Subject: CNC gantry for sealing glazed sashes

We are a small firm that builds workshop machines to order, one at a time, for makers of windows and doors. Their fitters still run the silicone between glass and frame by hand. We want to offer them a CNC glass sealant dispensing gantry, and expect to sell 60 a year.

The working range is 1450 x 2700 mm. Sashes start at 350 x 650 mm and are 50 to 120 mm thick, with the glass up to 30 mm below the face of the frame. The heaviest are doors of 150 kg, all over 2 m long. Work arrives on trolleys with decks 630 mm high; one person must be able to slide it across and have it held square, whatever its size.

The bead is a 5 x 5 mm fillet laid into the corner on all four sides, at up to 400 mm/s and within 1 mm of its line. Sealant comes in 20 L pails, 302 mm inside at the mouth, 291 mm at the floor and 305 mm high.

Floor space is 4.2 x 2.5 m including everything that moves; the operator's console may stand outside it. Extraction ducts hang low, so nothing rigid may rise above 2.0 m. The whole machine, console included, must stay under 750 kg for our tail lift.

Sites have 220 V single phase on a 32 A supply, and air at 0.6 MPa. Emergency stops follow ISO 13850 and the electrics IEC 60204-1.

Each customer owns just one machine, so motors and bearings must be stock items. We aim at a build cost of 11,000 euros.

---

**What the sash asks of the machine**

Three loads size most of it. A 150 kg door puts 1,500 N on the bed. Sliding it to a fence at a friction of 0.42 takes 150 x 9.81 x 0.42 = 620 N, and squaring it 630. The bead has a section of 12.5 mm², so at 400 mm/s it uses 5 ml/s.

**Moving the bridge, not the door**

A table that carries a 2.7 m door under a fixed bridge needs about 5.4 m of floor; there are 4.2. So the door lies still and the bridge travels 2,800 mm along the bed, the carriage 1,600 mm across it and the head 200 mm up and down.

**Where the pail stands**

A pump on the floor beside the bed needs about 0.5 m. The bed with its drives is already 2.2 m wide, which makes 2.7 m against 2.5. Behind the bed there is room, but from there the hose would have to follow 2,800 mm of travel. The pump therefore rides on a shelf behind the beam, where a short hose reaches the gun.

One ram over the pump would start above the air motor's highest point, 1,670 mm, and end beyond 2,100. Two 63 mm cylinders beside the pail pull a crossbar down instead, and the highest metal reaches 1,800 mm. At 0.33 MPa the 20:1 pump stalls at 66 bar. Its 21 mm plunger at 30 mm/s delivers 346 x 30 = 10.4 ml/s, twice the need.

**A bed light enough for the tail lift**

The bed is welded from sawn S235 tube. Each side member is 80 x 140 x 3 on three legs 1,640 mm apart. Half the gantry and half a door, about 1,720 N at mid-span, bend it 0.2 mm. Doubling the walls of side members, legs and beam would add about 110 kg and take the estimated 660 kg past 750.

Welding pulls such a frame, so the 8 mm rail seats are ground, drilled and tapped after welding and straightening. At 60 a year, sawing, laser cutting, folding and welding need no moulds or castings, which serves the price.

**Rollers, clamp and fence**

Ten 48 mm rollers have their tops at 630 mm, level with the trolleys. The pitch is 295 mm, so a 650 mm sash always rests on at least two. The far five are driven by elastic ribbed belts from roller to roller. The near five run free and the sash is pushed over them, which saves five belts and pulleys.

A 2 m door lies on seven rollers. 214 N spread over a 1,644 mm span bends a tube 0.8 mm, and a narrow door nearer 1 mm. A laser sensor beside the nozzle measures the glass, so the head can follow.

A 40 mm rodless cylinder pushes the sash against acetal fences with 680 N. Its plate stops 277 to 1,527 mm from the fence, so sizes need no setting.

**Two motors for one bridge**

A screw of 5 mm lead would have to turn at 4,800 rpm for 400 mm/s, so both long axes use rack and pinion. The gantry's two guide blocks a side stand 264 mm apart under a span of 1,756. Driven from one side, each 0.01 mm of play would become 0.07 mm at the other, so each side has its own motor.

Each is an 86 mm closed-loop stepper with an 18:90 toothed belt and a pinion of 18 mm radius. At speed it gives 1.8 x 5 / 0.018 x 0.9 = 450 N. With about 200 kg moving (an estimate), 900 N stops the bridge from full speed in 18 mm; the buffers stand 21 mm past the limit. Without the reducer even the standstill torque gives 500 N in all, and 32 mm.

The carriage has the same pinion on a 5:1 gearmotor, also 450 N, for about 32 kg. The rollers use the same gearmotor, so customers stock one spare.

**A beam loaded from both sides**

The beam is a 100 x 120 x 4 tube. Pump, pail and carriage, about 1,100 N, bend it 0.17 mm at mid-span. The pump also twists it with 785 N x 0.33 m = 259 N m. The closed section turns 0.3 mrad, or 0.08 mm at the nozzle. It is dowelled to the right upright only. Slots at the left take up 2 mm of bed width either way.

**Turning a corner without moving the tip**

The bead has to point into the joint on four sides, so the nozzle swivels. A plain bent tube would swing its tip through an arc at each corner. This one is cranked out 11 mm and back, so its tip lies on the swivel axis and points in at 45 degrees.

A 57 mm stepper drives the hollow stainless spindle through 3:1 gears and a 3:1 belt, and gives 4 N m at 180 degrees/s. The friction of the paste union's seal, which it must overcome, is still to be measured.

The lift is a 16 x 5 ball screw with a 60 mm stepper: 0.8 x 2π / 0.005 x 0.9 = 900 N against about 150 N of weight and hose pull. A ball screw runs back under load, so the motor has a power-off brake.

A metering pump would strain the price. Each side is run at steady speed instead, and a snuff-back valve shuts while the nozzle turns.

**Cables, air and stopping**

The head's cables run from the console under a floor duct, then through three chains: along the bed, behind the beam and over the carriage. The last has a radius of 55 mm and carries an 8 mm motor cable, under seven diameters, so that cable must be a high-flex type rated for this radius; the model names none yet.

Any of three stop buttons cuts the drives through two contactors in series, closes the brake and vents the air. The brake holds only the lift; how far the bridge runs on without power must be worked out before release. The rams stand on check valves. Releasing the button starts nothing; reset and then start are needed.

**Building and servicing it**

The bed is welded, ground and painted first. The roller gearmotor and clamp valve go in while it is open, then rails, racks, deck and rollers. Uprights and beam follow, and the gantry is run along the bed before its slotted side is tightened. Reducers are built on the bench, and wide holes set their mesh. Head, pump, skirts, chains, covers and console come last. The nozzle comes off with one nut, and a pin lets it return one way only.

**Check against the brief**

- Range 1450 x 2700: met, with 1,600 x 2,800 of travel.
- Smallest sash 350 x 650: met; the limits are 277 and 590 mm.
- Thickness 50 to 120: met. The clamp plate stands 38 mm above the rollers, and over the sash the bridge, with its head raised, clears them by 155.
- Glass 30 mm deep: met; the nozzle reaches over 40.
- 150 kg door: clamp force open, 680 N against 630. It is enough while friction stays under 0.45, which is to be measured with a real door; roller sag is near 1 mm. With a gate of the barrier named below open, the driven rollers are off; whether one person can then push the door in is to be tested before release.
- Trolley height 630: met.
- 400 mm/s with a 5 x 5 bead: met by calculation for the drives and the pump's delivery; the pressure lost between pump and nozzle and the bead's quality are to be tested.
- Within 1 mm: to be tested.
- 20 L pail: met; the wiper takes bores of 286 to 305 mm, and the raised follower clears the 305 mm rim by 49.
- Floor 4.2 x 2.5 m: met without the barrier named below, 3.64 x 2.20 swept.
- Height 2.0 m: met, 1.80 with the ram up. The flexible hose's loop is to be checked.
- 750 kg: met without the barrier, 660 estimated. Round 4.2 x 2.5 m the barrier is 13.4 m long and may weigh only 6.7 kg a metre, gates included; whether it can is to be checked.
- Supply: met, 5,160 W or 23.5 A; air at 0.6 MPa.
- ISO 13850 and IEC 60204-1: designed to them, to be tested.
- Stock motors and bearings: met, with 57, 60 and 86 mm steppers and bearings 6000, 6002, 6003, 7001 and KP004.
- 11,000 euros: not costed; parts and labour are to be priced before release. Sawn and folded steel, steppers, five free rollers and no metering unit serve it.

Weak spots: the cross rack is open, and the roller belts can be reached from behind the skirts and under the fence. The bridge's sweep has no guard, so the need for safe working is missed. Before release the machine must get its own barrier all round, which also shuts off rack and belts, with the loading end's stop button moved outside it and gates locked until drives and clamp are dead and the bridge stands. This and a safe way to change pails must keep within the 4.2 x 2.5 m, the 2.0 m of height and the 90 kg still free. None of this is in the model yet: it has no barrier, no locked gates and no safe way to change pails, and the loading end's stop button is still in its old place. The feet have no levelling screws and are shimmed. The lift motor stands 70 mm above the carriage plate. Edges of the large panels are brushed by hand.

design.py (build123d, millimetres) builds the pieces and their assembly, and ends with product, the parts list, where each made piece names the folder of its shop programs. Its other words: bodies: what moves as one, the first standing still; joins: how the copies of a body hold; joints: a tree, each at 0 in the pose drawn; couples: gears, screws, belts and cables; cables: drawn only; order: each copy with the way it comes from, and how far; show: about six seconds of the product at work; carries: the load of its use; yearly: how many are made in a year; spec: the ratings, loads, sizes and flows of such a product; drives: what moves each axis; tools: tool points with their payload. Part 1 of 6:

FILE: design.py
"""CNC sealant gantry for doors and windows, 1450 x 2700: roller bed, gantry, head, a ram pump on the beam, console."""

import math
from collections import defaultdict
from contextlib import contextmanager

from build123d import *


RIGHT, LEFT, BACK, FRONT, UP, DOWN = (1, 0, 0), (-1, 0, 0), (0, 1, 0), (0, -1, 0), (0, 0, 1), (0, 0, -1)
CENTRE = [(0, 0)]
PITCH = {3: 0.5, 4: 0.7, 5: 0.8, 6: 1, 8: 1.25, 10: 1.5, 12: 1.75, 16: 2}
CLEAR = {3: 3.4, 4: 4.5, 5: 5.5, 6: 6.6, 8: 9, 10: 11}
COUNTERBORE, SINK = {4: 8.5, 5: 9.5, 6: 11, 8: 14}, {4: 4.5, 5: 5.5, 6: 6.5}
RIVET_HOLE, RIVET_SINK = {4: 6, 5: 7, 6: 9}, 1.5  # blind rivet nuts with a 90 degree head
CIRCLIP = (14.3, 1.1)  # groove for DIN 471 15 x 1
CLINCH_HOLE = 5.4  # self-clinching nut M4


def both(v):
    return -v, v


def row(count, pitch, middle=0):
    return [middle + (k - (count - 1) / 2) * pitch for k in range(count)]


def grid(xs, ys):
    return [(x, y) for x in xs for y in ys]


def square(side):
    return grid(both(side / 2), both(side / 2))


def around(centres, pattern):
    return [(x + u, y + v) for x, y in centres for u, v in pattern]


# ---------------------------------------------------------------- sizes: bed
BED_L, BED_HALF, BED_TOP = 3390, 840, 570
BED_MID = BED_L / 2
FOOT, FOOT_T = 130, 8
LEG, LEG_WALL = 110, 3
LEG_X = BED_HALF - LEG / 2
LEG_YS = row(3, BED_MID - LEG / 2, BED_MID)
SIDE_W, SIDE_H, SIDE_WALL, SIDE_CAP_T = 80, 140, 3, 6
SIDE_X, SIDE_Z = BED_HALF - SIDE_W / 2, BED_TOP - SIDE_H / 2
MEMBER_W, MEMBER_H, MEMBER_WALL = 50, 30, 3
SHEET = 1.5
SKIRT_BOTTOM, SKIRT_TOP = 65, 462
SKIRT_LOW_Z, SKIRT_HIGH_Z = 90, 445  # rows of screws
PANEL = BED_L / 3
PANEL_YS = row(3, PANEL, BED_MID)
PANEL_SCREWS = both(PANEL / 2 - LEG / 2)
END_TOP_SCREW = (775, 546)
END_SCREWS = grid((-LEG_X, 0, LEG_X), [SKIRT_LOW_Z]) + grid(both(END_TOP_SCREW[0]), END_TOP_SCREW[1:])
AIR_UNIT_AT, AIR_UNIT_HOLES = (-600, 380), grid(both(45), [0])  # on the rear skirt
EXHAUST_X, EXHAUST_W = -95, 50  # safety exhaust valve, from the air unit
EXHAUST_HOLES = grid([EXHAUST_X], both(14))
BED_STOP_AT, STOP_POST_T, BEAM_STOP_X = (900, 20, 720), 6, -950  # stop buttons at the loading end and behind the beam
STOP_BOX, STOP_BOX_H, STOP_BOX_FLOOR, STOP_BOX_HOLES = 68, 55, 6, [(-26, -26), (26, 26)]
DECK_T, DECK_HALF = 1, 759
DECK_XS, DECK_EDGE = (-712, 0, 712), 12
EYE_X, EYE_Y = 600, 640
STRIP_T, STRIP_FROM, STRIP_TO = 8, 27, 2773
STRIP_TOP = BED_TOP + STRIP_T
STRIP_SCREW_X = 772
VALVE_HOLES, EARTH_X, TUBE_HOLE = grid(both(18), [0]), 120, 10

# ---------------------------------------------------------------- sizes: rollers and clamp
ROLLER_D, ROLLER_WALL, ROLLER_PITCH, JOURNAL = 48, 2, 295, 20
ROLLER_YS = row(5, ROLLER_PITCH, 705) + row(5, ROLLER_PITCH, 2095)
GAP_YS = [(a + b) / 2 for a, b in zip(ROLLER_YS, ROLLER_YS[1:])]
STRIP_SCREW_YS = [STRIP_FROM + 15, *GAP_YS[0:4:2], *(GAP_YS[k] + 55 for k in (4, 7, 8)), STRIP_TO - 15]
PILLOW_X, PILLOW_H, PILLOW_BOLTS, PILLOW_BASE = 822, 28, 80, 9  # pillow block KP004
PILLOW_YS = [y + v for y in ROLLER_YS for v in both(PILLOW_BOLTS / 2)]
ROLLER_Z = STRIP_TOP + PILLOW_H
ROLLER_TOP = ROLLER_Z + ROLLER_D / 2
RING_X, RING_D, RING_T, ROLLER_END_L, JOURNAL_OUT = 810, 54, 8, 6, 39
FREE_ROLLERS = 5  # the loading group; the working group is driven from roller to roller, under the fence
RIBBED_D, RIBBED_W, RIBBED_HUB, RIBBED_HUB_L = 43, 19, 36, 9  # ribbed pulleys
RIB_PITCH, RIB_DEPTH, RIB_TOP, RIB_FOOT, RIB_GROOVES, BELT_RIBS, BELT_BACK = 2.34, 2.2, 1.9, 0.3, 7, 3, 1.5  # ISO 9982 PJ
LANE_XS = row(2, (RIB_GROOVES - BELT_RIBS) * RIB_PITCH, RING_X - RIBBED_W / 2)
ROLLER_KEY, ROLLER_KEY_L, ROLLER_KEY_DEPTH, ROLLER_KEY_Z = 6, 14, 3.5, 10.5  # DIN 6885
FEED_X, FEED_Y, FEED_Z = 777, ROLLER_YS[-1], ROLLER_Z - ROLLER_PITCH  # the gearmotor's face, a pitch under the last roller so that all belts are alike
FEED_T, FEED_HOLES, FEED_WAY = 4, grid((22, 46), both(50)), 54
CLAMP_Y, CLAMP_STROKE, CLAMP_FACE, CLAMP_TOP = GAP_YS[5], 1250, -787, 668
BRACKET_T, BRACKET_BEND = 5, 7.5
CLAMP_SLIDER_H, CLAMP_HOLES, CLAMP_PORT = 46, grid(both(20), both(14)), (692, 72)
END_MEMBER_Y = 35  # the end members stand wholly on the side members, clear of the caps' seams
MEMBER_YS = [END_MEMBER_Y, PANEL / 2, PANEL, CLAMP_Y, 2 * PANEL, 2.5 * PANEL, BED_L - END_MEMBER_Y]
TIE_YS = row(3, BED_MID - MEMBER_W / 2, BED_MID)
FENCE_YS, FENCE_X, FENCE_TUBE, FENCE_L, FENCE_HOLES = row(2, 140, GAP_YS[0]) + GAP_YS[4:], 775, (30, 60, 3), 80, grid([0], both(20))
FENCE_FACE, FENCE_PAD_W, FENCE_PAD_T, FENCE_MOUTH, FENCE_LEAD = 740, 72, 12, 62, 15  # the lead-ins open to the rollers' ends, at 15 degrees
ENTRY_PAD_YS, FENCE_PAD_YS = (30, 440), (1330, 2715)
FENCE_SCREWS = around(grid([FENCE_X], FENCE_YS), FENCE_HOLES)
SASH, SASH_T, SASH_BAR, SASH_GLASS, SASH_Y = 600, 50, 60, 32, 1700

# ---------------------------------------------------------------- sizes: rails and racks; across a seat, y = 0 is the rail
SEAT_T, SEAT_EDGES, FACE_SEAT_W = 8, (-67, 13), 30
TOP_SEAT_EDGES = (-62, SEAT_EDGES[1])  # the cross gearmotor's shaft and key run clear of its rear edge and weld
RAIL_PITCH, RAIL_END, RAIL_Z = 60, 20, 545
RAILS = {20: (17.5, 5, 9), 15: (15, 4, 9.7)}  # HGR: height, screw, metal under its head
BLOCKS = {20: (77.5, 44, 30, grid(both(18), both(16))), 15: (61.4, 34, 28, square(26))}  # HGH-CA
LONG_RAIL, CROSS_RAIL, HEAD_RAIL = row(55, RAIL_PITCH), row(31, RAIL_PITCH), row(6, RAIL_PITCH)
BLOCK_H = BLOCKS[20][2]
MODULE, PINION_TEETH, LONG_TEETH, CROSS_TEETH, PRESSURE_ANGLE, BACKLASH = 1.5, 24, 636, 408, 20, 0.12
PINION_R = MODULE * PINION_TEETH / 2
RACK, RACK_LINE, RACK_SCREW_Y = 17, -57.5, -48.5
LONG_RACK, CROSS_RACK = grid(row(20, 150), [RACK_SCREW_Y]), grid(row(13, 150), [RACK_SCREW_Y])
PINION_Y = RACK_LINE - PINION_R
BUFFER_D, BUFFER_L, BUFFER_SEAT, BUFFER_CORE, BUFFER_FOOT = 32, 42, 34, 20, 4
LONG_BUFFERS, CROSS_BUFFERS = grid(both(1617), [-57]), grid(both(955), [0])
SWITCH_D, SWITCH_X, SWITCH_Y, DOG_L, SWITCH_GAP = 12, 120, -32, 15, 1.5  # M12 x 1 inductive switches, sure to 3.2 on steel
GANTRY_TRAVEL, CARRIAGE_TRAVEL, HEAD_RANGE = 2800, 1600, (-100, 100)
LONG_DOGS, CROSS_DOGS = grid(row(2, GANTRY_TRAVEL, -SWITCH_X), [SWITCH_Y]), grid(row(2, CARRIAGE_TRAVEL, SWITCH_X), [SWITCH_Y])

# ---------------------------------------------------------------- sizes: belt reducer, from its pinion
PLATE = 12
BEARINGS = {"6000": (10, 26, 8, 15.1), "7001": (12, 28, 8, 17.1), "6002": (15, 32, 9, 20.4), "6003": (17, 35, 10, 22.8)}
BALL_ROW = 2
BORES = {name: round(sizes[1] - 0.02, 2) for name, sizes in BEARINGS.items()}  # N7
FLOATING_BORES = {name: round(sizes[1] + 0.02, 2) for name, sizes in BEARINGS.items()}  # G7
JOURNALS = {name: sizes[0] + 0.01 for name, sizes in BEARINGS.items()}  # m5
MOTORS = {86: (104, 69.6, 6.6, 73, 14, 37, 10), 60: (105, 50, 4.5, 36, 8, 24, 7), 57: (122, 47.14, 4.5, 38.1, 8, 24, 5)}  # length, bolt square, hole, pilot, shaft, its length, flange
GEARBOXES = {86: (70, 80, 60, 16, 35, 12, 5), 57: (62, 54, 38, 12, 40, 5, 3)}  # planetary: length, barrel, pilot, shaft, its length, flange, ratio
CARRIER_ZS, SUN_END = (-40, -20), -27
SOCKET_BACK, SOCKET_H = 14, 12
REDUCER_TEETH, REDUCER_BELT, REDUCER_CENTRES = (90, 18), (5, 15), 116  # HTD 530-5M-15
REDUCER_HALF, REDUCER_ENDS, REDUCER_GAP, REDUCER_BELT_Z = 82, (-66, 165), 38, 23
REDUCER_POSTS, REDUCER_MOUNTS = grid(both(70), (-52, 100)), grid(both(95), (58, 118))
REDUCER_FACE = 2 * PLATE + REDUCER_GAP
MOTOR_SLACK, MOTOR_TAKE_UP = 6, 2  # each belt's motor slides so far toward and away from its large pulley
PINION_GUARD, PINION_GUARD_H, PINION_GUARD_SCREWS, PINION_ROOM = (both(40), (-25, 8)), 40, grid(both(31), [-12]), 43
POST_SPIGOT, SHAFT_D, SHAFT_TAP, SHAFT_SPACER, LIP, END_FLOAT = 10, 17, 12, 3, 2, 0.4
KEY, KEY_DEPTH, KEY_L, KEY_Z = 5, 3, 22, 31
PINION_Z, PINION_W, PINION_L, PINION_HUB, PINION_BORE, PINION_KEY_Z = -41, 15, 25, 30, 16, -28.5
KEY_TOP, PINION_SET_Z = PINION_BORE / 2 + KEY - KEY_DEPTH, (PINION_W + PINION_L) / 2
WASHER_T, SHAFT_WASHER_T = 1.6, 3

# ---------------------------------------------------------------- sizes: gantry; y from the beam's face
BEAM_Y, BEAM_Z = 2995, 870
BEAM_L, BEAM_W, BEAM_H, BEAM_WALL, BEAM_CAP_T = 1990, 100, 120, 4, 8
BEAM_BOTTOM, BEAM_TOP = BEAM_Z - BEAM_H / 2, BEAM_Z + BEAM_H / 2
GANTRY_Y = BEAM_Y + BEAM_W / 2
TOP_RAIL_Y, FACE_RAIL_Z = 23, 833
PAD_T, BEAM_PAD_T = 10, 12
UPRIGHT_X = BED_HALF + SEAT_T + BLOCK_H
UPRIGHT_HALF, UPRIGHT_LOW, UPRIGHT_KNEE, UPRIGHT_SLOPE = 180, -65, 15, 0.5
UPRIGHT_TOP = BEAM_BOTTOM - BEAM_PAD_T - PAD_T - RAIL_Z
UPRIGHT_BLOCKS = grid(both(132), [0])  # the reducer's base slides between their screws' washers
PAD_XS, PAD_HALF, PAD_SCREWS, PAD_DOWELS = (-98, 87), 52, grid((-72, 52), both(36)), grid([-30], both(36))
DUCT_D, DUCT_X, DUCT_BACK_XS = 44, 920, (-20, 400, -820)  # cable ways through pads and beam
PAD_FLOAT = 2  # each way at the left upright, which has no dowels and so takes up the width of the bed
UPRIGHT_EARTH_AT = (-50, 150)
GUSSET, GUSSET_T = (92, 100), 8
HOUSING_OUT, HOUSING_LOW, HOUSING_SCREW_YS = 97, -40, (65, 190)
MOTOR_BOX, MOTOR_BOX_Y = (150, 190, 125), 60
PULLEY_BOX = (180, 120, 84)
RAM_X = 210
SHELF_XS, SHELF_BAR, SHELF_L = row(3, RAM_X), (40, 25, 3), 535
JUNCTION_X, JUNCTION_HOLES = 540, grid(both(34), [0])

# ---------------------------------------------------------------- sizes: cable chains 35 x 50 and 15 x 25
LARGE_CHAIN, SMALL_CHAIN = (70, 50, 62.5, 45, 7, 10, 5), (37, 22, 25, 30, 3.5, 6, 4)  # width, height, pitch, end link, floor, side, screw
CHAIN_W, CHAIN_H, _, CHAIN_END, CHAIN_FLOOR, *_ = LARGE_CHAIN
_, LOOP_H, _, LOOP_END, LOOP_FLOOR, *_ = SMALL_CHAIN


def chain_holes(chain):
    width, _, _, end, _, side, m = chain
    return grid([end / 2], both(width / 2 - side - m - 1))


CHAIN_HOLES = chain_holes(LARGE_CHAIN)
TRAY_T, LONG_UPPER, TRAY_INLET_Y = 2, 76, 1640
LONG_CHAIN_R, LONG_CHAIN_X, LONG_CHAIN_Z, LONG_CHAIN_FROM, LONG_CHAIN_BEND = 125, 936, 64, 1850, 246
CROSS_CHAIN_R, CROSS_CHAIN_Y, CROSS_CHAIN_Z, CROSS_CHAIN_FROM, CROSS_CHAIN_BEND = 75, 162, 904, 110, 165
TRAY_BRACKET_XS, TRAY_BRACKET_T = (200, 680, 960), 5
TOW_HOLES = grid((128, 162), [-53])
CROSS_TOW_XS = (62, 88)

# ---------------------------------------------------------------- sizes: carriage; heights from the risers' lower ends
CARRIAGE_X, CARRIAGE_Z = 800, 795
CARRIAGE_HALF, CARRIAGE_ENDS = 100, (-10, 385)
CARRIAGE_FACE = SEAT_T + BLOCK_H + PLATE
CARRIAGE_BLOCKS = grid(both(60), [0])
SADDLE_Z = BEAM_TOP + SEAT_T + BLOCK_H
SADDLE_BACK, SADDLE_SCREW_XS, CROSS_PINION_X = 208, (-86, -22, 22, 86), -28
CROSS_MOUNT_T, CROSS_MOUNT_SCREWS, CROSS_BAY = 6, grid(both(56), both(28)), 91  # the gearmotor stands in a bay of the saddle, on a plate under it
CROSS_GUARD_H, CROSS_GUARD_SCREWS = 25, grid(both(37), [12])
RISER_X, RISER_W, RISER_H, RISER_L, END_T = 60, 20, 36, 340, 10
SCREW_OFF = 32  # ball screw's axis off the carriage plate
RISER_END_ZS = (8, 28)
END_SCREWS_Z = grid(both(RISER_X), [SCREW_OFF - z for z in RISER_END_ZS])
THRUST_Z, THRUST_H, THRUST_CAP_T, THRUST_XS, THRUST_CAP_HOLES = 275, 22, 4, both(28), square(32)
THRUST_NIP = 0.2  # the outer rings stand proud of their block, so the cap clamps them
COUPLING_Z = 308
HEAD_SWITCH, HEAD_JUNCTION, GUN_VALVE_AT = (17, 245), (40, 365), (25, 322)
LOOP_X, LOOP_Z, LOOP_R = -54, 410, 55  # the lift's cable chain: the centre of its bend, and its radius
LOOP_FIXED, LOOP_RUN, LOOP_NOTCH = 85, 125, (46, 355)  # its legs on carriage and slide; width and floor of the notch that it rolls down into

# ---------------------------------------------------------------- sizes: head; from the nozzle's axis and the underside of the swivel plate
HEAD_Z, NOZZLE_OFF = 960, 80
SLIDE_OFF = RISER_H + BLOCKS[15][2]
NOZZLE_Y = BEAM_Y - CARRIAGE_FACE - SLIDE_OFF - PLATE - NOZZLE_OFF
SLIDE_BLOCKS, SLIDE_XS, SLIDE_LOW, SLIDE_SHOULDER, SLIDE_TOP = grid(both(RISER_X), (-33, 37)), (-90, 115), -70, 155, 238
LOOP_LOW = CARRIAGE_Z + LOOP_Z - LOOP_RUN - HEAD_Z
NUT_D, NUT_Z, NUT_H, NUT_SCREWS, NUT_HOLES = 28, -45, 32, grid(both(20), (7, 21)), square(26.9)  # SFU1605: 38 bolt circle
NUT_BACK, LIFT_FLAG_T, LIFT_FLAG_HOLES, LIFT_BUFFER_L = 20, 3, grid([-21], (8, 24)), 12
SWIVEL_XS, SWIVEL_FRONT, SWIVEL_SCREW_XS = (-95, 45), -46, (-75, -32, 32)
SWIVEL_TEETH, SWIVEL_BELT, SWIVEL_CENTRES, SWIVEL_BELT_Z = (72, 24), (3, 9), 58.5, 19.5  # HTD 270-3M-9
BRIDGE_T, BRIDGE_TOP, BRIDGE_LIP, BRIDGE_BACK, BRIDGE_SCREW_YS = 2.5, 57, 15, 40, both(25)
GUARD_XS, GUARD_FOOT, GUARD_SCREWS = (-86, 42), 18, grid((-72, 28), [-35])
SWIVEL_SWITCH_Z = 35
SPINDLE_D, SPINDLE_BORE, SPINDLE_SPACER, SPINDLE_BEARINGS, SPINDLE_COLLAR, SPINDLE_STEP = 15, 8, 14, (-29, -6), -42, 46
HUB_PILOT, HUB_PILOT_H, HUB_FLANGE_T, HUB_HOLES = 38, 3, 6, square(38)
SPINDLE_TOP, SPINDLE_RELIEF = 62, (11, 3)
UNION_Z, UNION_PIN_Z, PORT_Z, NIPPLE_ZS, OUTLET_Y = 68, 91, 106, (116, 128), 40
SEAL_CORD, SEAL_GROOVE, SEAL_DEPTH = 1.5, 2, 1.2
FLAG_AT, PULLEY_SET_Z, NUT_PLATE_T = (0, -27), 33, 4
BARREL_THREAD, BARREL_PITCH, THREAD_L, RELIEF = 24, 1.5, 15, (21.6, 3)
FLANGE_D, SPINDLE_FLANGE_T, BARREL_FLANGE_T, FLANGE_HOLES = 42, 8, 6, square(23)
SPINDLE_SPIGOT, NOZZLE_SPIGOT, SOCKET_LEAD = (14, 12), (10, 9), 30  # diameter and length; each carries an O-ring at half its length
KEY_PIN, KEY_PIN_L, KEY_PIN_OUT, BARREL_PIN_AT, NOZZLE_PIN_AT = 3, 10, 3.5, (16, 0), (8, 0)  # the pins clock the nozzle to the swivel
NOZZLE_D, NOZZLE_BORE, NOZZLE_BEND, NOZZLE_LEG, NOZZLE_CRANK, NOZZLE_TILT = 6, 4, 12, 16, 30, 45  # cranked out, then back to the axis
NOZZLE_FLANGE, NOZZLE_SOCKET, NOZZLE_NUT_TOP, NOZZLE_NUT_THREAD, NOZZLE_NUT_HOLE = 4, 8, 10, 11.5, 18
CRANK, TILT = math.radians(NOZZLE_CRANK), math.radians(NOZZLE_TILT)
NOZZLE_THROW = 2 * NOZZLE_BEND * (1 - math.cos(CRANK)) + NOZZLE_LEG * math.sin(CRANK)
NOZZLE_END = (NOZZLE_THROW - NOZZLE_BEND * (1 - math.cos(TILT))) / math.sin(TILT)
NOZZLE_L = NOZZLE_LEG * (1 + math.cos(CRANK)) + NOZZLE_BEND * (2 * math.sin(CRANK) + math.sin(TILT)) + NOZZLE_END * math.cos(TILT)
STAND_OFF = 3  # of the tip at work, from glass and frame
COPPER_T = 1.5  # sealing rings DIN 7603 A
BARREL_L = 125
NOZZLE_Z = SPINDLE_COLLAR - BARREL_L
TIP_Z = HEAD_Z + NOZZLE_Z - NOZZLE_L
SPINDLE_CLIP_Z = SPINDLE_BEARINGS[1] + BEARINGS["6002"][2] + CIRCLIP[1] / 2 + 0.1
BARREL_FLATS, NOZZLE_NUT_FLATS = (22, 10, -95), (30, 10, 1.5)  # across, width, height
GUN_X, GUN_W, GUN_Z, GUN_H, GUN_STROKE = 90, 44, 65, 85, 10
MOUNT_H, FORK_T, FORK_HOLES, GUN_CYLINDER_L = 24, 4, grid([0], (54, 70)), 42
GUN_SCREWS, VALVE_SCREWS = grid(both(12), [MOUNT_H / 2]), grid(both(14), [MOUNT_H / 2])
VALVE_SEAT, VALVE_HEAD, VALVE_STEM, VALVE_SEAT_ZS, VALVE_PACKING_ZS = 6, 9, 8, (48, 56), (18, 26)
G14, G14_PITCH = 13.16, 1.337  # pipe thread G1/4
LID_XS, LID_FRONT, LID_T, LID_SCREW_XS = (42, 152), -44, 12, (54, 103)
COVER_XS, COVER_FRONT, COVER_H, COVER_LIP, COVER_SCREWS = (49, 160), -42, 218, 26, grid((62, 138), [-27])
LASER_T, LASER_AT, LASER_HOLES, LASER_PLATE_HOLES = 25, (92, -120), [(-22, -38), (22, 30)], grid((68, 90), [-58])

# ---------------------------------------------------------------- sizes: ram pump; from the pail's axis and the top of its base
PUMP_Y, PUMP_BASE, PUMP_T = 380, (510, 310), 8
PAIL_POST_X, PAIL_POST_T, CATCH_T, CATCH_HOLES, CATCH_ZS = 164, 6, 10, grid(both(15), [0]), row(3, 20, 272)  # for pails 305 to 345 high
PAIL_BORES, PAIL_WALL, PAIL_H, PAIL_DOGS = (291, 302), 2.5, 305, grid(both(110), [-110])  # 20.9 L to the brim
RAM_H, RAM_RANGE, RAM_FOOT, RAM_FOOT_T, RAM_TIES = 457, (-110, 240), grid(both(25), both(50)), 12, square(56)  # SC63 x 350
CROSSBAR_Z, CROSSBAR, ROD_THREAD, ROD_NUT_H = 702, (500, 60), 32, 8
HANGER_X, HANGER, HANGER_WALL, YOKE_Z = 80, 40, 3, 294
FOLLOWER_Z, FOLLOWER_D, FOLLOWER_H, FOLLOWER_RIM, FOLLOWER_HOLES = 114, 274, 40, 24, square(60)
BLEED_AT, BLEED_L, BLEED_PIN_Z, BLOW_AT, BLOW_H = (25, 100), 305, 295, (75, 65), 38
WIPER_ROOT, WIPER_Z, WIPER_T, WIPER_LIP, WIPER_CLAMP_T = 236, 14, 5, 12, 4
WIPER_HOLES = [(p.position.X, p.position.Y) for p in PolarLocations(127.5, 8, 22.5)]
PUMP_L = YOKE_Z - FOLLOWER_Z - FOLLOWER_H
PUMP_FLANGE_T, PUMP_OUTLET, PUMP_STROKE = 10, (-82, 100), 40
STAY_HOLES, STAY_L, STAY_ENDS = square(64), 145, (30, 14)
COUPLER_Z, COUPLER_L, COUPLER_FLATS, STAY_FLATS = 372, 44, (24, 12, 22), (14, 10, 100)
AIR_MOTOR_Z, AIR_MOTOR_H = YOKE_Z + PUMP_T + STAY_L, 165

# ---------------------------------------------------------------- sizes: console; from the middle of its front, on the floor
CONSOLE_AT, CONSOLE_W, CONSOLE_D = (1530, 3110, 0), 500, 250
CONSOLE_FLOOR, CONSOLE_BROW, CONSOLE_ROOF, CONSOLE_FLOOR_T, CONSOLE_RETURN = 70, 900, 1000, 4, 28
CONSOLE_FEET, CONSOLE_DUCTS, MAINS_AT = grid(both(275), (-185, 380)), [(0, 175), (-90, 120)], (-170, 170)  # it tips at 22% of its weight, pushed at the top
OUTRIGGER, OUTRIGGER_X, CONSOLE_EARTH_AT, DOOR_EARTH_AT = (50, 10), 215, (-120, 60), (-150, 130)
FLOOR_DUCT, FLOOR_DUCT_Y, LOOM_GLAND = (330, 130, 57), 148, 50  # cable cover from the console to the chain's tray
FLOOR_DUCT_HOLES = grid([0], row(2, 60, FLOOR_DUCT_Y))
DOOR_SCREWS = grid([18 - CONSOLE_W / 2], row(3, 420, 535))  # the door swings on two hinges and opens with a tool only (IEC 60204-1)
HINGE_X, HINGE_YS, HINGE_L, HINGE_T, HINGE_PIN_Z = 227, row(2, 640, 535), 50, 4, 8
HINGE_POST_HOLES, HINGE_DOOR_HOLES = grid([11], both(15)), grid([-13], both(15))
POST_SCREWS, LEAF_SCREWS = (around(grid([HINGE_X], HINGE_YS), pattern) for pattern in (HINGE_POST_HOLES, HINGE_DOOR_HOLES))
FAN_AT, FAN_HOLES, ISOLATOR_AT = (130, 200), square(105), (170, 780)
DESK_TILT, DESK_H, DESK_ARCH, DESK_D, DESK_T = 55, 310, 70, 70, 2
ARCH_R = ((CONSOLE_W / 2) ** 2 + DESK_ARCH**2) / (2 * DESK_ARCH)
PANEL_SIZE, PANEL_Y = (450, 280), 165
DESK_SCREWS = grid(both(215), row(2, 260, PANEL_Y))
SCREEN_AT, SCREEN_CUT, SCREEN_HOLES = (5, 195), (192, 138), grid(both(102), both(50))  # 7 inch panel cut-out
START_AT, STOP_AT, BUTTON_HOLE = (175, 230), (175, 160), 22.5  # IEC 60947-5-1 panel holes
RESET_AT = (175, 80)
BACKPLATE, BACKPLATE_Y, BACKPLATE_T, STUD_L = (440, 740), 520, 6, 15
BACKPLATE_STUDS = grid(both(205), row(2, 710, BACKPLATE_Y))
BOARD, BOARD_AT, BOARD_HOLES, BOARD_T, PILLAR_L = (132, 80), (36, 600), grid(both(61), both(35)) + [(11, -31)], 1.6, 10
BOARD_OUTPUTS, BOARD_INLETS = grid(row(5, 22), [-33]), grid(both(28), [33])
DEVICES = {  # width, height, depth and places on the backplate
    "Stepper drive": (53, 130, 97, grid(row(6, 66), [775])),
    "Controller": (150, 90, 75, [(-125, 600)]),
    "Safety relay": (45, 100, 110, [(150, 600)]),
    "Drive supply": (60, 200, 115, [(-170, 400), (-95, 400)]),
    "Control supply": (40, 125, 110, [(-10, 400)]),
    "Contactor": (45, 80, 90, [(45, 400), (100, 400)]),
    "Breaker": (36, 85, 70, [(150, 400)]),
    "Control breaker": (18, 85, 70, [(140, 265)]),
    "Drive breaker": (18, 85, 70, [(160, 265), (180, 265)]),
    "Terminal strip": (200, 45, 45, [(0, 215)]),
}


# ---------------------------------------------------------------- features, used inside BuildPart
ADD, CUT = Mode.ADD, Mode.SUBTRACT


def at(origin=(0, 0, 0), z=UP, x=None):
    return Location(Plane(origin, x_dir=x or (BACK if abs(Vector(z).X) > 0.999 else RIGHT if abs(Vector(z).X) < 0.001 else None), z_dir=z))


def on(points, z):
    return [(x, y, z) for x, y in points]


def box(xs, ys):
    return [(xs[0], ys[0]), (xs[1], ys[0]), (xs[1], ys[1]), (xs[0], ys[1])]


def block(xs, ys, zs, mode=ADD):
    with Locations((sum(xs) / 2, sum(ys) / 2, sum(zs) / 2)):
        Box(abs(xs[1] - xs[0]), abs(ys[1] - ys[0]), abs(zs[1] - zs[0]), mode=mode)


def rods(d, starts, length, way=UP, mode=ADD):
    with Locations(*[at(p, way) for p in starts]):
        Cylinder(d / 2, length, align=(Align.CENTER, Align.CENTER, Align.MIN), mode=mode)


def disc(d, z0, z1, mode=ADD):
    rods(d, [(0, 0, z0)], z1 - z0, UP, mode)


def holes(d, mouths, depth, way=DOWN):
    rods(d, mouths, depth, way, CUT)


def tapped(m, mouths, depth, way=DOWN, spare=3):
    """Blind threads, drilled so many spare pitches deeper."""
    holes(m, mouths, depth, way)
    holes(round(m - PITCH[m], 1), mouths, depth + spare * PITCH[m], way)


def counterbored(m, mouths, depth, sink, way=DOWN):
    holes(CLEAR[m], mouths, depth, way)
    holes(COUNTERBORE[m], mouths, sink, way)


def rivet_holes(m, mouths, way=DOWN):
    r = RIVET_HOLE[m] / 2
    holes(2 * r, mouths, SIDE_WALL, way)
    with Locations(*[at(p, way) for p in mouths]):
        Cone(r + RIVET_SINK, r, RIVET_SINK, align=(Align.CENTER, Align.CENTER, Align.MIN), mode=CUT)


def flats(across, width, z):
    for s in both(1):
        block((s * across / 2, s * across), both(across), row(2, width, z), CUT)


def seat(d, mouth, depth, way=DOWN):
    """A bore that fits, with its lead-in."""
    holes(d, [mouth], depth, way)
    with Locations(at(mouth, way)):
        Cone(d / 2 + 0.5, d / 2, 0.5, align=(Align.CENTER, Align.CENTER, Align.MIN), mode=CUT)


def plate(outline, t, radius=0, plane=Plane.XY, mode=ADD):
    if sum(a[0] * b[1] - a[1] * b[0] for a, b in zip(outline, outline[1:] + outline[:1])) < 0:
        outline = outline[::-1]
    with BuildSketch(plane) as sketch:
        Polygon(*outline, align=None)
        if radius:
            fillet(sketch.vertices(), radius)
    extrude(sketch.sketch, t, dir=plane.z_dir, mode=mode)


def slots(points, length, width, t, angle=0, plane=Plane.XY, mode=CUT):
    with BuildSketch(plane) as sketch:
        with Locations(*points):
            SlotOverall(length, width, rotation=angle)
    extrude(sketch.sketch, t, dir=plane.z_dir, mode=mode)


def hexagon(across, z0, z1, mode=ADD):
    with BuildSketch(Plane.XY.offset(z0)) as sketch:
        RegularPolygon(across / 2, 6, major_radius=False)
    extrude(sketch.sketch, z1 - z0, mode=mode)


def tube(w, h, wall, length, plane=Plane.YZ):
    """Hollow section, centred on the plane."""
    with BuildSketch(plane) as sketch:
        RectangleRounded(w, h, 2 * wall)
        RectangleRounded(w - 2 * wall, h - 2 * wall, wall, mode=CUT)
    extrude(sketch.sketch, length / 2, both=True)


def turned(outside, inside=(), lead=0.5):
    """A revolved piece from rising steps (diameter, from, to); a pair of diameters is a taper. Square outer corners get a lead-in."""
    def side(steps):
        return [(d / 2, z) for ds, *zs in steps for d, z in zip(ds if isinstance(ds, tuple) else (ds, ds), zs)]

    points = list(dict.fromkeys(side(outside) + side(inside or [(0, outside[0][1], outside[-1][2])])[::-1]))
    corners = []
    for a, b, c in zip(points[-1:] + points, points, points[1:] + points[:1]):
        u, v = Vector(b) - Vector(a), Vector(c) - Vector(b)
        if lead and b[0] and u.cross(v).Z > 0 and abs(u.dot(v)) < 1e-6 and min(u.length, v.length) > 2.4 * lead:
            corners.append(Vector(b))
    with BuildSketch(Plane.XZ) as sketch:
        Polygon(*points, align=None)
        if corners:
            chamfer([v for v in sketch.vertices() if any((Vector(v) - c).length < 1e-6 for c in corners)], lead)
    revolve(sketch.sketch, Axis.Z)


def grooves(root, width, zs):
    with BuildSketch(Plane.XZ) as sketch:
        with Locations(*[(root / 2 + 10, z) for z in zs]):
            Rectangle(20, width)
    revolve(sketch.sketch, Axis.Z, mode=CUT)


def inset(outline, amounts):
    """An anticlockwise outline with each edge moved inward by its own amount."""
    points, moved = [Vector(p) for p in outline], []
    ways = [(b - a).normalized() for a, b in zip(points, points[1:] + points[:1])]
    for k, p in enumerate(points):
        u, v = ways[k - 1], ways[k]
        q = p + (v * amounts[k - 1] - u * amounts[k]) / u.cross(v).Z
        moved.append((q.X, q.Y))
    return moved


def bend(a, b, out, up, t, radius=None):
    """A right-angle bend, of inside radius t unless told. It starts on the line a-b of the sheet's outer face, runs on toward out, and turns up."""
    a, b, out, up, r = Vector(a), Vector(b), Vector(out), Vector(up), radius or t
    with BuildSketch(Plane(a + up * (r + t), x_dir=out, z_dir=out.cross(up))) as sketch:
        Circle(r + t)
        Circle(r, mode=CUT)
        Rectangle(r + t, r + t, align=(Align.MIN, Align.MAX), mode=Mode.INTERSECT)
    extrude(sketch.sketch, (b - a).length, dir=(b - a).normalized())


def tray(outline, heights, t, radius=None):
    """A sheet on z = 0 with a flange of the given outside height folded up at each edge (0: none), and relieved corners."""
    corner = t + (radius or t)
    flat = inset(outline, [corner * bool(h) for h in heights])
    plate(flat, t)
    for k, height in enumerate(heights):
        if height:
            a, b = Vector(flat[k]), Vector(flat[(k + 1) % len(flat)])
            along = (b - a).normalized()
            out = along.cross(Vector(UP))
            first, last = bool(heights[k - 1]), bool(heights[(k + 1) % len(flat)])
            bend(a + along * 0.5 * first, b - along * 0.5 * last, out, UP, t, radius)
            inner = inset(outline, [t * bool(h) for h in heights])
            start = (Vector(inner[k]) - a).dot(along) + 0.3 if first else 0
            end = (Vector(inner[(k + 1) % len(flat)]) - a).dot(along) - 0.3 if last else (b - a).length
            plate(box((start, end), (corner, height)), t, plane=Plane(a + out * (corner - t), x_dir=along, z_dir=out))


# ---------------------------------------------------------------- bed
def make_foot():
    with BuildPart() as p:
        plate(box(both(FOOT / 2), both(FOOT / 2)), FOOT_T, 4)
    return p.part


def make_leg_cap():
    with BuildPart() as p:
        plate(box(both(LEG / 2), both(LEG / 2)), LEG_WALL, 2 * LEG_WALL)
    return p.part


LEG_L, SILL_Y = BED_TOP - SIDE_H - FOOT_T - LEG_WALL, (LEG_YS[0] + LEG_YS[1]) / 2


def member_nuts(s):
    return [
        (6, [(s * SIDE_W / 2, y + v - BED_MID, SKIRT_HIGH_Z - SIDE_Z) for y in PANEL_YS for v in PANEL_SCREWS], (-s, 0, 0)),
        (5, [(s * (STRIP_SCREW_X - SIDE_X), y - BED_MID, SIDE_H / 2) for y in STRIP_SCREW_YS], DOWN),
    ]


RIVET_NUTS = {  # thread, places and direction, in each tube's own axes
    "Left member": member_nuts(-1),
    "Right member": member_nuts(1) + [(6, [(FEED_X + x - SIDE_X, FEED_Y + y - BED_MID, -SIDE_H / 2) for x, y in FEED_HOLES], UP)],
    "Leg": [(6, [(-x * LEG / 2, -y * LEG / 2, SKIRT_LOW_Z - FOOT_T - LEG_L / 2)], (x, y, 0)) for x, y, _ in (LEFT, BACK)],
    "Sill": [(6, [(MEMBER_W / 2, y - SILL_Y, 0) for y in row(2, LEG, PANEL)], LEFT)],
    "Tie": [(6, [(0, -MEMBER_W / 2, 0)], BACK), (4, on(VALVE_HOLES, MEMBER_H / 2), DOWN)],
    "Cross member": [(5, on(grid(DECK_XS, both(DECK_EDGE)), MEMBER_H / 2), DOWN)],
}


def drill_for_nuts(piece):
    for nuts in RIVET_NUTS[piece]:
        rivet_holes(*nuts)


def make_leg():
    with BuildPart() as p:
        tube(LEG, LEG, LEG_WALL, LEG_L, Plane.XY)
        drill_for_nuts("Leg")
    return p.part


def side_member(s):
    with BuildPart() as p:
        tube(SIDE_W, SIDE_H, SIDE_WALL, BED_L - 2 * SIDE_CAP_T, Plane.XZ)
        drill_for_nuts("Right member" if s > 0 else "Left member")
        holes(10, [(s * (PILLOW_X - SIDE_X), y - BED_MID, SIDE_H / 2) for y in PILLOW_YS], SIDE_WALL)
        holes(10, [(s * SIDE_W / 2, y, RAIL_Z + z - SIDE_Z) for y, z in LONG_BUFFERS], SIDE_WALL, (-s, 0, 0))
        if s > 0:  # the gearmotor's belt runs through the tube
            for e in both(1):
                holes(FEED_WAY, [(LANE_XS[1] - SIDE_X, FEED_Y - BED_MID, e * SIDE_H / 2)], SIDE_WALL, (0, 0, -e))
    return p.part


def make_left_member():
    return side_member(-1)


def make_right_member():
    return side_member(1)


def make_member_cap():
    with BuildPart() as p:
        plate(box(both(SIDE_W / 2), both(SIDE_H / 2)), SIDE_CAP_T, 2 * SIDE_WALL)
        holes(6, [(END_TOP_SCREW[0] - SIDE_X, END_TOP_SCREW[1] - SIDE_Z, SIDE_CAP_T)], SIDE_CAP_T)
    return p.part


def make_sill():
    with BuildPart() as p:
        tube(MEMBER_W, MEMBER_H, MEMBER_WALL, LEG_YS[1] - LEG_YS[0] - LEG, Plane.XZ)
        drill_for_nuts("Sill")
    return p.part


def make_tie():
    with BuildPart() as p:
        tube(MEMBER_W, MEMBER_H, MEMBER_WALL, 2 * (BED_HALF - LEG))
        drill_for_nuts("Tie")
    return p.part


def make_cross_member():
    with BuildPart() as p:
        tube(MEMBER_W, MEMBER_H, MEMBER_WALL, 2 * (BED_HALF - SIDE_W))
        drill_for_nuts("Cross member")
    return p.part


def rail_seat(length, edges, m5, m8=()):
    with BuildPart() as p:
        block(both(length / 2), edges, (-SEAT_T, 0))  # too long for the mill: its face is ground true on the welded and straightened frame
        holes(5, on(m5, 0), SEAT_T)
        if m8:
            holes(8, on(m8, 0), SEAT_T)
    return p.part


def make_long_seat():
    return rail_seat(BED_L - 80, SEAT_EDGES, grid(LONG_RAIL, [0]) + LONG_RACK + LONG_DOGS, LONG_BUFFERS)


def make_top_seat():
    return rail_seat(BEAM_L - 30, TOP_SEAT_EDGES, grid(CROSS_RAIL, [0]) + CROSS_RACK + CROSS_DOGS, CROSS_BUFFERS)


def make_face_seat():
    return rail_seat(BEAM_L - 30, both(FACE_SEAT_W / 2), grid(CROSS_RAIL, [0]))


def end_skirt(more=()):
    with BuildPart() as p:
        tray(box(both(BED_HALF + 2 * SHEET + 0.5), (SKIRT_BOTTOM, BED_TOP + DECK_T + SHEET + 0.5)), (0, 15, 15, 15), SHEET)
        holes(7, on(END_SCREWS, SHEET), SHEET)
        if more:
            holes(CLEAR[5], on(more, SHEET), SHEET)
    return p.part


def make_front_skirt():
    return end_skirt()


def make_rear_skirt():
    return end_skirt(around([AIR_UNIT_AT], [(-x, y) for x, y in AIR_UNIT_HOLES + EXHAUST_HOLES]))


def make_side_skirt():
    with BuildPart() as p:
        plate(box(both(PANEL / 2 - 0.5), (SKIRT_BOTTOM, SKIRT_TOP)), SHEET, 1)
        holes(7, on(grid(PANEL_SCREWS, (SKIRT_LOW_Z, SKIRT_HIGH_Z)), SHEET), SHEET)
    return p.part


def make_stop_post():
    x, _, z = BED_STOP_AT
    with BuildPart() as p:
        plate([(BED_HALF - x, BED_TOP - 90 - z), (-20, BED_TOP - 90 - z), (40, -40), (40, 40), (-40, 40), (-40, -110), (BED_HALF - x, BED_TOP - 10 - z)], STOP_POST_T, 4)
        holes(4, on(STOP_BOX_HOLES, STOP_POST_T), STOP_POST_T)
    return p.part


CLAMP_FEET = grid(DECK_XS[::2], both(DECK_EDGE))
DECK_SCREWS = grid(DECK_XS, [MEMBER_YS[0] + DECK_EDGE, MEMBER_YS[-1] - DECK_EDGE, *row(2, 2 * DECK_EDGE, PANEL), *row(2, 2 * DECK_EDGE, 2 * PANEL)])
DECK_EYES, DECK_TUBES = grid([EYE_X], (EYE_Y, BED_L - EYE_Y)), grid(both(CLAMP_PORT[0]), [CLAMP_Y + CLAMP_PORT[1]])


def deck(start, end):
    with BuildPart() as p:
        plate(box(both(DECK_HALF), (start + 0.5, end - 0.5)), DECK_T, 1)
        holes(CLEAR[6], on(DECK_SCREWS + around([(0, CLAMP_Y)], CLAMP_FEET), DECK_T), DECK_T)
        holes(SWITCH_D + 0.5, on(DECK_EYES, DECK_T), DECK_T)
        holes(TUBE_HOLE, on(DECK_TUBES, DECK_T), DECK_T)
    return p.part


def make_front_deck():
    return deck(2, PANEL)


def make_middle_deck():
    return deck(PANEL, 2 * PANEL)


def make_rear_deck():
    return deck(2 * PANEL, BED_L - 2)


def roller_strip(side):
    with BuildPart() as p:
        block(both(SIDE_W / 2), (STRIP_FROM, STRIP_TO), (0, STRIP_T))
        holes(CLEAR[5], on(grid([STRIP_SCREW_X - SIDE_X], STRIP_SCREW_YS), STRIP_T), STRIP_T)
        holes(8, on(grid([PILLOW_X - SIDE_X], PILLOW_YS), STRIP_T), STRIP_T)
        if side > 0:
            holes(6, [(x - SIDE_X, y, STRIP_T) for x, y in FENCE_SCREWS], STRIP_T)
            holes(FEED_WAY, [(LANE_XS[1] - SIDE_X, FEED_Y, STRIP_T)], STRIP_T)  # under the last roller
        else:
            mirror(about=Plane.YZ, mode=Mode.REPLACE)
    return p.part


def make_left_strip():
    return roller_strip(-1)


def make_right_strip():
    return roller_strip(1)


def make_buffer_post():
    with BuildPart() as p:
        turned([(BUFFER_D, 0, BUFFER_FOOT), (BUFFER_CORE, BUFFER_FOOT, BUFFER_L)])
        counterbored(8, [(0, 0, BUFFER_L)], BUFFER_L, BUFFER_L - BUFFER_SEAT)
    return p.part


def make_dog():
    with BuildPart() as p:
        turned([(13, 0, DOG_L)], [(CLEAR[5], 0, RAILS[20][2]), (COUNTERBORE[5], RAILS[20][2], DOG_L)], lead=0)
    return p.part


# ---------------------------------------------------------------- rollers and clamp
ROLLER_SPIGOT = ROLLER_D - 2 * ROLLER_WALL - 0.4
FEED_DROP = BED_TOP - SIDE_H - FEED_Z


def roller_tube(ring):
    length = 2 * (RING_X - ROLLER_END_L) - RING_T - ring
    with BuildPart() as p:
        disc(ROLLER_D, 0, length)
        disc(ROLLER_D - 2 * ROLLER_WALL, 0, length, CUT)
    return p.part


def make_roller_tube():
    return roller_tube(RING_T)


def make_driven_tube():
    return roller_tube(RIBBED_W)


def roller_end(ring):
    with BuildPart() as p:
        turned([(ROLLER_SPIGOT, -ROLLER_END_L - 8, -ROLLER_END_L), (ROLLER_D, -ROLLER_END_L, 0), (JOURNAL - 0.03, 0, ring + JOURNAL_OUT)])
    return p.part


def make_roller_end():
    return roller_end(RING_T)


def make_driven_end():
    with BuildPart() as p:
        add(roller_end(RIBBED_W))
        slots([(0, ROLLER_KEY_Z)], ROLLER_KEY_L, ROLLER_KEY, ROLLER_KEY, 90, Plane.YZ.offset(JOURNAL / 2 - ROLLER_KEY_DEPTH))
    return p.part


def gearbox_holes(t):
    disc(GEARBOXES[86][2] + 0.5, 0, t, CUT)
    holes(CLEAR[6], on(square(MOTORS[86][1]), t), t)


def make_feed_bracket():
    with BuildPart() as p:
        tray([(-46, -46), (46, -46), (66, FEED_DROP - 30), (66, FEED_DROP), (-66, FEED_DROP), (-66, FEED_DROP - 30)], (0, 0, 0, 58, 0, 0), FEED_T)
        holes(7.5, [(y, FEED_DROP, x) for x, y in FEED_HOLES], FEED_T, FRONT)
        slots([(0, LANE_XS[1] - FEED_X)], FEED_WAY + 6, 14, FEED_T, 0, Plane.XZ.offset(-FEED_DROP))
        gearbox_holes(FEED_T)
    return p.part


CLAMP_Z = BED_TOP + DECK_T + CLAMP_SLIDER_H
CLAMP_REACH = -CLAMP_STROKE / 2 - CLAMP_FACE + BRACKET_T


def make_clamp_plate():
    t, corner, top, lip, neck = BRACKET_T, BRACKET_T + BRACKET_BEND, CLAMP_TOP - CLAMP_Z, ROLLER_TOP + 3 - CLAMP_Z, 110
    half = [(neck, corner), (neck, lip), (165, lip), (165, top)]
    foot = [(neck, corner), (neck, 35), (45, 75), (45, CLAMP_REACH + 30)]
    with BuildPart() as p:
        plate(half + [(-x, y) for x, y in half[::-1]], t)
        bend((-neck, corner, 0), (neck, corner, 0), FRONT, UP, t, BRACKET_BEND)
        plate(foot + [(-x, y) for x, y in foot[::-1]], t, plane=Plane.XZ.offset(-t))
        holes(CLEAR[5], [(y, 0, CLAMP_REACH + x) for x, y in CLAMP_HOLES], t, BACK)
    return p.part


def make_fence():
    _, high, wall = FENCE_TUBE
    with BuildPart() as p:
        tube(*FENCE_TUBE, FENCE_L, Plane.XZ)
        for s in both(1):
            holes(CLEAR[6], on(FENCE_HOLES, s * high / 2), wall, (0, 0, -s))
    return p.part


def guide_pad(ys, lead):
    """Its face leans out by lead at the lead-in's angle, and from there runs to the mouth. It covers the pulleys and belts below."""
    (start, end), back = ys, FENCE_FACE + FENCE_PAD_W
    knee = start + FENCE_MOUTH - lead
    face = [(FENCE_FACE + 5, end), (FENCE_FACE, end - 20), (FENCE_FACE, knee + lead / math.tan(math.radians(FENCE_LEAD))), (FENCE_FACE + lead, knee), (FENCE_FACE + FENCE_MOUTH, start)]
    with BuildPart() as p:
        plate([(back, start), (back, end), *dict.fromkeys(face)], FENCE_PAD_T, 3)
        holes(8, [(x, y, FENCE_PAD_T) for x, y in FENCE_SCREWS if start < y < end], FENCE_PAD_T)  # room to set it true to the rail, and to grow with heat
    return p.part


def make_entry_pad():
    return guide_pad(ENTRY_PAD_YS, FENCE_MOUTH)


def make_fence_pad():
    return guide_pad(FENCE_PAD_YS, 20)


# ---------------------------------------------------------------- gantry
def upright_half(y):
    return UPRIGHT_HALF - UPRIGHT_SLOPE * (y - UPRIGHT_KNEE)


def upright_outline(low, top):
    return [(-UPRIGHT_HALF, low), (UPRIGHT_HALF, low), (UPRIGHT_HALF, UPRIGHT_KNEE), (upright_half(top), top), (-upright_half(top), top), (-UPRIGHT_HALF, UPRIGHT_KNEE)]


HOUSING_SCREWS = [(Vector(s * upright_half(y), y, PLATE / 2), Vector(s, UPRIGHT_SLOPE).normalized()) for s in both(1) for y in HOUSING_SCREW_YS]

def make_upright():
    with BuildPart() as p:
        plate(upright_outline(UPRIGHT_LOW, UPRIGHT_TOP), PLATE)
        holes(46, [(0, PINION_Y, PLATE)], PLATE)
        holes(CLEAR[5], on(around(UPRIGHT_BLOCKS, BLOCKS[20][3]), PLATE), PLATE)
        holes(8, on(around([(0, PINION_Y)], REDUCER_MOUNTS), PLATE), PLATE)
        holes(SWITCH_D, [(-SWITCH_X, SWITCH_Y, PLATE)], PLATE)
        holes(5, on(TOW_HOLES, PLATE), PLATE)
        holes(6, on([UPRIGHT_EARTH_AT], PLATE), PLATE)
        for mouth, out in HOUSING_SCREWS:
            tapped(5, [mouth], 11, -out)
    return p.part


def pad(t):
    plate(box(PAD_XS, both(PAD_HALF)), t, 4)
    holes(8, on(PAD_DOWELS, t), t)
    holes(DUCT_D, [(DUCT_X - UPRIGHT_X, 0, t)], t)


def make_upright_pad():
    with BuildPart() as p:
        pad(PAD_T)
        slots(PAD_SCREWS, CLEAR[10] + 2 * PAD_FLOAT, CLEAR[10], PAD_T)
    return p.part


def make_beam_pad():
    with BuildPart() as p:
        pad(BEAM_PAD_T)
        holes(10, on(PAD_SCREWS, BEAM_PAD_T), BEAM_PAD_T)
    return p.part


def make_gusset():
    w, h = GUSSET
    with BuildPart() as p:
        plate([(8, 0), (w, 0), (w, 6), (6, h), (0, h), (0, 8)], GUSSET_T)
    return p.part


def make_beam():
    with BuildPart() as p:
        tube(BEAM_W, BEAM_H, BEAM_WALL, BEAM_L)
        holes(DUCT_D, on(grid(both(DUCT_X), [0]), -BEAM_H / 2), BEAM_WALL, UP)
        holes(DUCT_D, [(x, BEAM_W / 2, 0) for x in DUCT_BACK_XS], BEAM_WALL, FRONT)
        holes(10, [(x, TOP_RAIL_Y - BEAM_W / 2, BEAM_H / 2) for x, _ in CROSS_BUFFERS], BEAM_WALL)
        holes(4, [(x, BEAM_W / 2, z) for x, z in around([(JUNCTION_X, 0)], JUNCTION_HOLES) + around([(BEAM_STOP_X, 0)], STOP_BOX_HOLES)], BEAM_WALL, FRONT)
    return p.part


def make_beam_cap():
    with BuildPart() as p:
        plate(box((-BEAM_W / 2 - 25, BEAM_W / 2 + 8), both(BEAM_H / 2 + 14)), BEAM_CAP_T, 6)
    return p.part


def make_shelf_bar():
    with BuildPart() as p:
        tube(*SHELF_BAR, SHELF_L, Plane.XZ)
    return p.part


def make_drive_housing():
    deep = HOUSING_OUT + 4
    heights = (0, deep, deep, 0, deep, deep)
    with BuildPart() as p:
        tray(inset(upright_outline(HOUSING_LOW, UPRIGHT_TOP + 19), [-SHEET * bool(h) for h in heights]), heights, SHEET)
        plate(box(both(62), (-15, 145)), SHEET, 10, mode=CUT)
        for mouth, out in HOUSING_SCREWS:
            holes(CLEAR[5], [(mouth.X, mouth.Y, HOUSING_OUT - mouth.Z)], SHEET, out)
    return p.part


def make_motor_box():
    w, h, deep = MOTOR_BOX
    with BuildPart() as p:
        tray(box(both(w / 2), both(h / 2)), [deep] * 4, SHEET)
    return p.part


def make_pulley_box():
    w, h, deep = PULLEY_BOX
    with BuildPart() as p:
        tray(box(both(w / 2), (-h, 0)), (deep, deep, 0, deep), SHEET)
    return p.part


def make_long_tray():
    floor = LONG_CHAIN_Z - TRAY_T
    with BuildPart() as p:
        tray(box((0, 138), both(PANEL / 2 - 18)), (0, 18, 0, 42), TRAY_T)
        holes(7, [(0, y, SKIRT_LOW_Z - floor) for y in PANEL_SCREWS], TRAY_T, RIGHT)
        holes(CLEAR[5], [(LONG_CHAIN_X - BED_HALF - SHEET + v, LONG_CHAIN_FROM - BED_MID + u, TRAY_T) for u, v in CHAIN_HOLES], TRAY_T)
        holes(DUCT_D, [(LONG_CHAIN_X - BED_HALF - SHEET, TRAY_INLET_Y - BED_MID, TRAY_T)], TRAY_T)
    return p.part


def make_cross_tray():
    with BuildPart() as p:
        tray(box((-10, BEAM_L / 2 - CROSS_CHAIN_FROM), both(CHAIN_W / 2 + 6)), (22, 0, 22, 0), TRAY_T)
        holes(CLEAR[5], on(CHAIN_HOLES, TRAY_T), TRAY_T)
    return p.part


def make_tray_bracket():
    with BuildPart() as p:
        plate([(0, 0), (100, 0), (100, -10), (12, -70), (0, -70)], TRAY_BRACKET_T)
    return p.part


LONG_TOW_LOW = LONG_CHAIN_Z + 2 * LONG_CHAIN_R - BRACKET_T - RAIL_Z
CROSS_TOW_TOP = CROSS_CHAIN_Z + 2 * CROSS_CHAIN_R - SADDLE_Z


def make_long_tow_arm():
    t, low, end = BRACKET_T, LONG_TOW_LOW, LONG_CHAIN_BEND - LONG_UPPER
    with BuildPart() as p:
        tray([(end, low), (end + 40, low), (end + 40, low + 60), (175, -43), (115, -43), (115, -70), (end, low + 30)], (80, 0, 0, 0, 0, 0, 0), t, BRACKET_BEND)
        holes(CLEAR[5], on(TOW_HOLES, t), t)
        holes(CLEAR[5], [(end + u, low, LONG_CHAIN_X - UPRIGHT_X - PLATE + v) for u, v in CHAIN_HOLES], t, BACK)
    return p.part


def make_cross_tow_arm():
    t, top, end = BRACKET_T, CROSS_TOW_TOP, CROSS_CHAIN_BEND - CHAIN_END
    with BuildPart() as p:
        tray([(50, -4), (110, -4), (end + 40, 50), (end + 40, top), (end, top), (end, top - 25), (50, 20)], (0, 0, 0, 84, 0, 0, 0), t, BRACKET_BEND)
        holes(CLEAR[5], on(grid(CROSS_TOW_XS, [PLATE / 2]), t), t)
        holes(CLEAR[5], [(end + u, top, SADDLE_BACK + t - CROSS_CHAIN_Y + v) for u, v in CHAIN_HOLES], t, FRONT)
    return p.part


# ---------------------------------------------------------------- belt reducer, the same on both gantry sides
def motor_slots(size, centre, t):
    _, bolts, hole, pilot, *_ = MOTORS[size]
    middle = Vector(centre) + Vector(centre).normalized() * (MOTOR_TAKE_UP - MOTOR_SLACK) / 2
    for points, width in ((CENTRE, pilot + 0.5), (square(bolts), hole)):
        slots(around([(middle.X, middle.Y)], points), width + MOTOR_SLACK + MOTOR_TAKE_UP, width, t, 90 if centre[1] else 0)


def make_pinion_guard():
    with BuildPart() as p:
        plate(box(*PINION_GUARD), PINION_GUARD_H, 4)
        disc(PINION_ROOM, 0, PINION_GUARD_H, CUT)
        tapped(4, on(PINION_GUARD_SCREWS, PINION_GUARD_H), 10)
    return p.part


def make_reducer_base():
    low, top = REDUCER_ENDS
    half = [(REDUCER_HALF, low), (REDUCER_HALF, 37), (107, 47), (107, 132), (50, top - 20)]
    with BuildPart() as p:
        plate(half + [(-x, y) for x, y in half[::-1]], PLATE, 8)
        disc(30, 0, PLATE, CUT)
        seat(BORES["6003"], (0, 0, PLATE), PLATE - LIP)
        holes(6, on(REDUCER_POSTS, PLATE), PLATE)
        holes(POST_SPIGOT, on(REDUCER_POSTS, PLATE), 2.5)
        holes(10.5, on(REDUCER_MOUNTS, PLATE), PLATE)  # wide, to set the mesh
        holes(CLEAR[4], on(PINION_GUARD_SCREWS, PLATE), PLATE)
    return p.part


def make_reducer_plate():
    with BuildPart() as p:
        plate(box(both(REDUCER_HALF), REDUCER_ENDS), PLATE, 12)
        disc(30, 0, PLATE, CUT)
        seat(FLOATING_BORES["6003"], (0, 0, PLATE), PLATE - LIP + END_FLOAT)
        holes(CLEAR[6], on(REDUCER_POSTS, PLATE), PLATE)
        holes(POST_SPIGOT, on(REDUCER_POSTS, PLATE), 2.5)
        motor_slots(86, (0, REDUCER_CENTRES), PLATE)
    return p.part


def make_reducer_post():
    d, top = POST_SPIGOT - 0.04, REDUCER_GAP
    with BuildPart() as p:
        turned([(d, -2, 0), (15, 0, top), (d, top, top + 2)], lead=0.3)
        disc(CLEAR[6], -2, top + 2, CUT)
    return p.part


SHAFT_KEYS = ((PINION_BORE / 2, PINION_KEY_Z), (SHAFT_D / 2, KEY_Z))  # radius and place of each keyway, DIN 6885


def make_pinion_shaft():
    shoulder, end = PINION_Z + PINION_L, REDUCER_FACE - LIP - 0.5
    with BuildPart() as p:
        turned([(PINION_BORE - 0.02, PINION_Z - 0.5, shoulder), (22, shoulder, LIP), (JOURNALS["6003"], LIP, end)])
        for r, z in SHAFT_KEYS:
            slots([(0, z)], KEY_L, KEY, KEY, 90, Plane.YZ.offset(r - KEY_DEPTH))
        tapped(6, [(0, 0, end)], SHAFT_TAP)
    return p.part


def make_pinion():
    alpha = math.radians(PRESSURE_ANGLE)
    base, root, tip = PINION_R * math.cos(alpha), PINION_R - 1.25 * MODULE, PINION_R + MODULE

    def flank(r, side):
        roll = math.acos(base / max(r, base))
        half = (math.pi * MODULE / 2 + BACKLASH) / (2 * PINION_R) - (math.tan(alpha) - alpha) + (math.tan(roll) - roll)
        return r * math.cos(half), side * r * math.sin(half)

    radii = [base + (tip + 0.2 - base) * k / 5 for k in range(6)]
    with BuildPart() as p:
        turned([(2 * tip, 0, PINION_W), (PINION_HUB, PINION_W, PINION_L)])
        with BuildSketch(mode=Mode.PRIVATE) as gap:
            with BuildLine():
                for side in both(1):
                    Spline([flank(r, side) for r in radii])
                Polyline(flank(base, -1), flank(root, -1), flank(root, 1), flank(base, 1))
                Line(flank(radii[-1], -1), flank(radii[-1], 1))
            make_face()
        with BuildSketch():
            with PolarLocations(0, PINION_TEETH, 180 / PINION_TEETH):
                add(gap.sketch)
        extrude(amount=PINION_W, dir=UP, mode=CUT)
        keyed_bore(PINION_BORE, KEY, (0, PINION_L))
        holes(5, [(PINION_HUB / 2, 0, PINION_SET_Z)], PINION_HUB / 2 - KEY_TOP, LEFT)
    return p.part


def sleeve(outside, inside, length):
    with BuildPart() as p:
        turned([(outside, 0, length)], [(inside, 0, length)], lead=0.3)
    return p.part


def make_pulley_spacer():
    return sleeve(22, SHAFT_D + 0.2, SHAFT_SPACER)
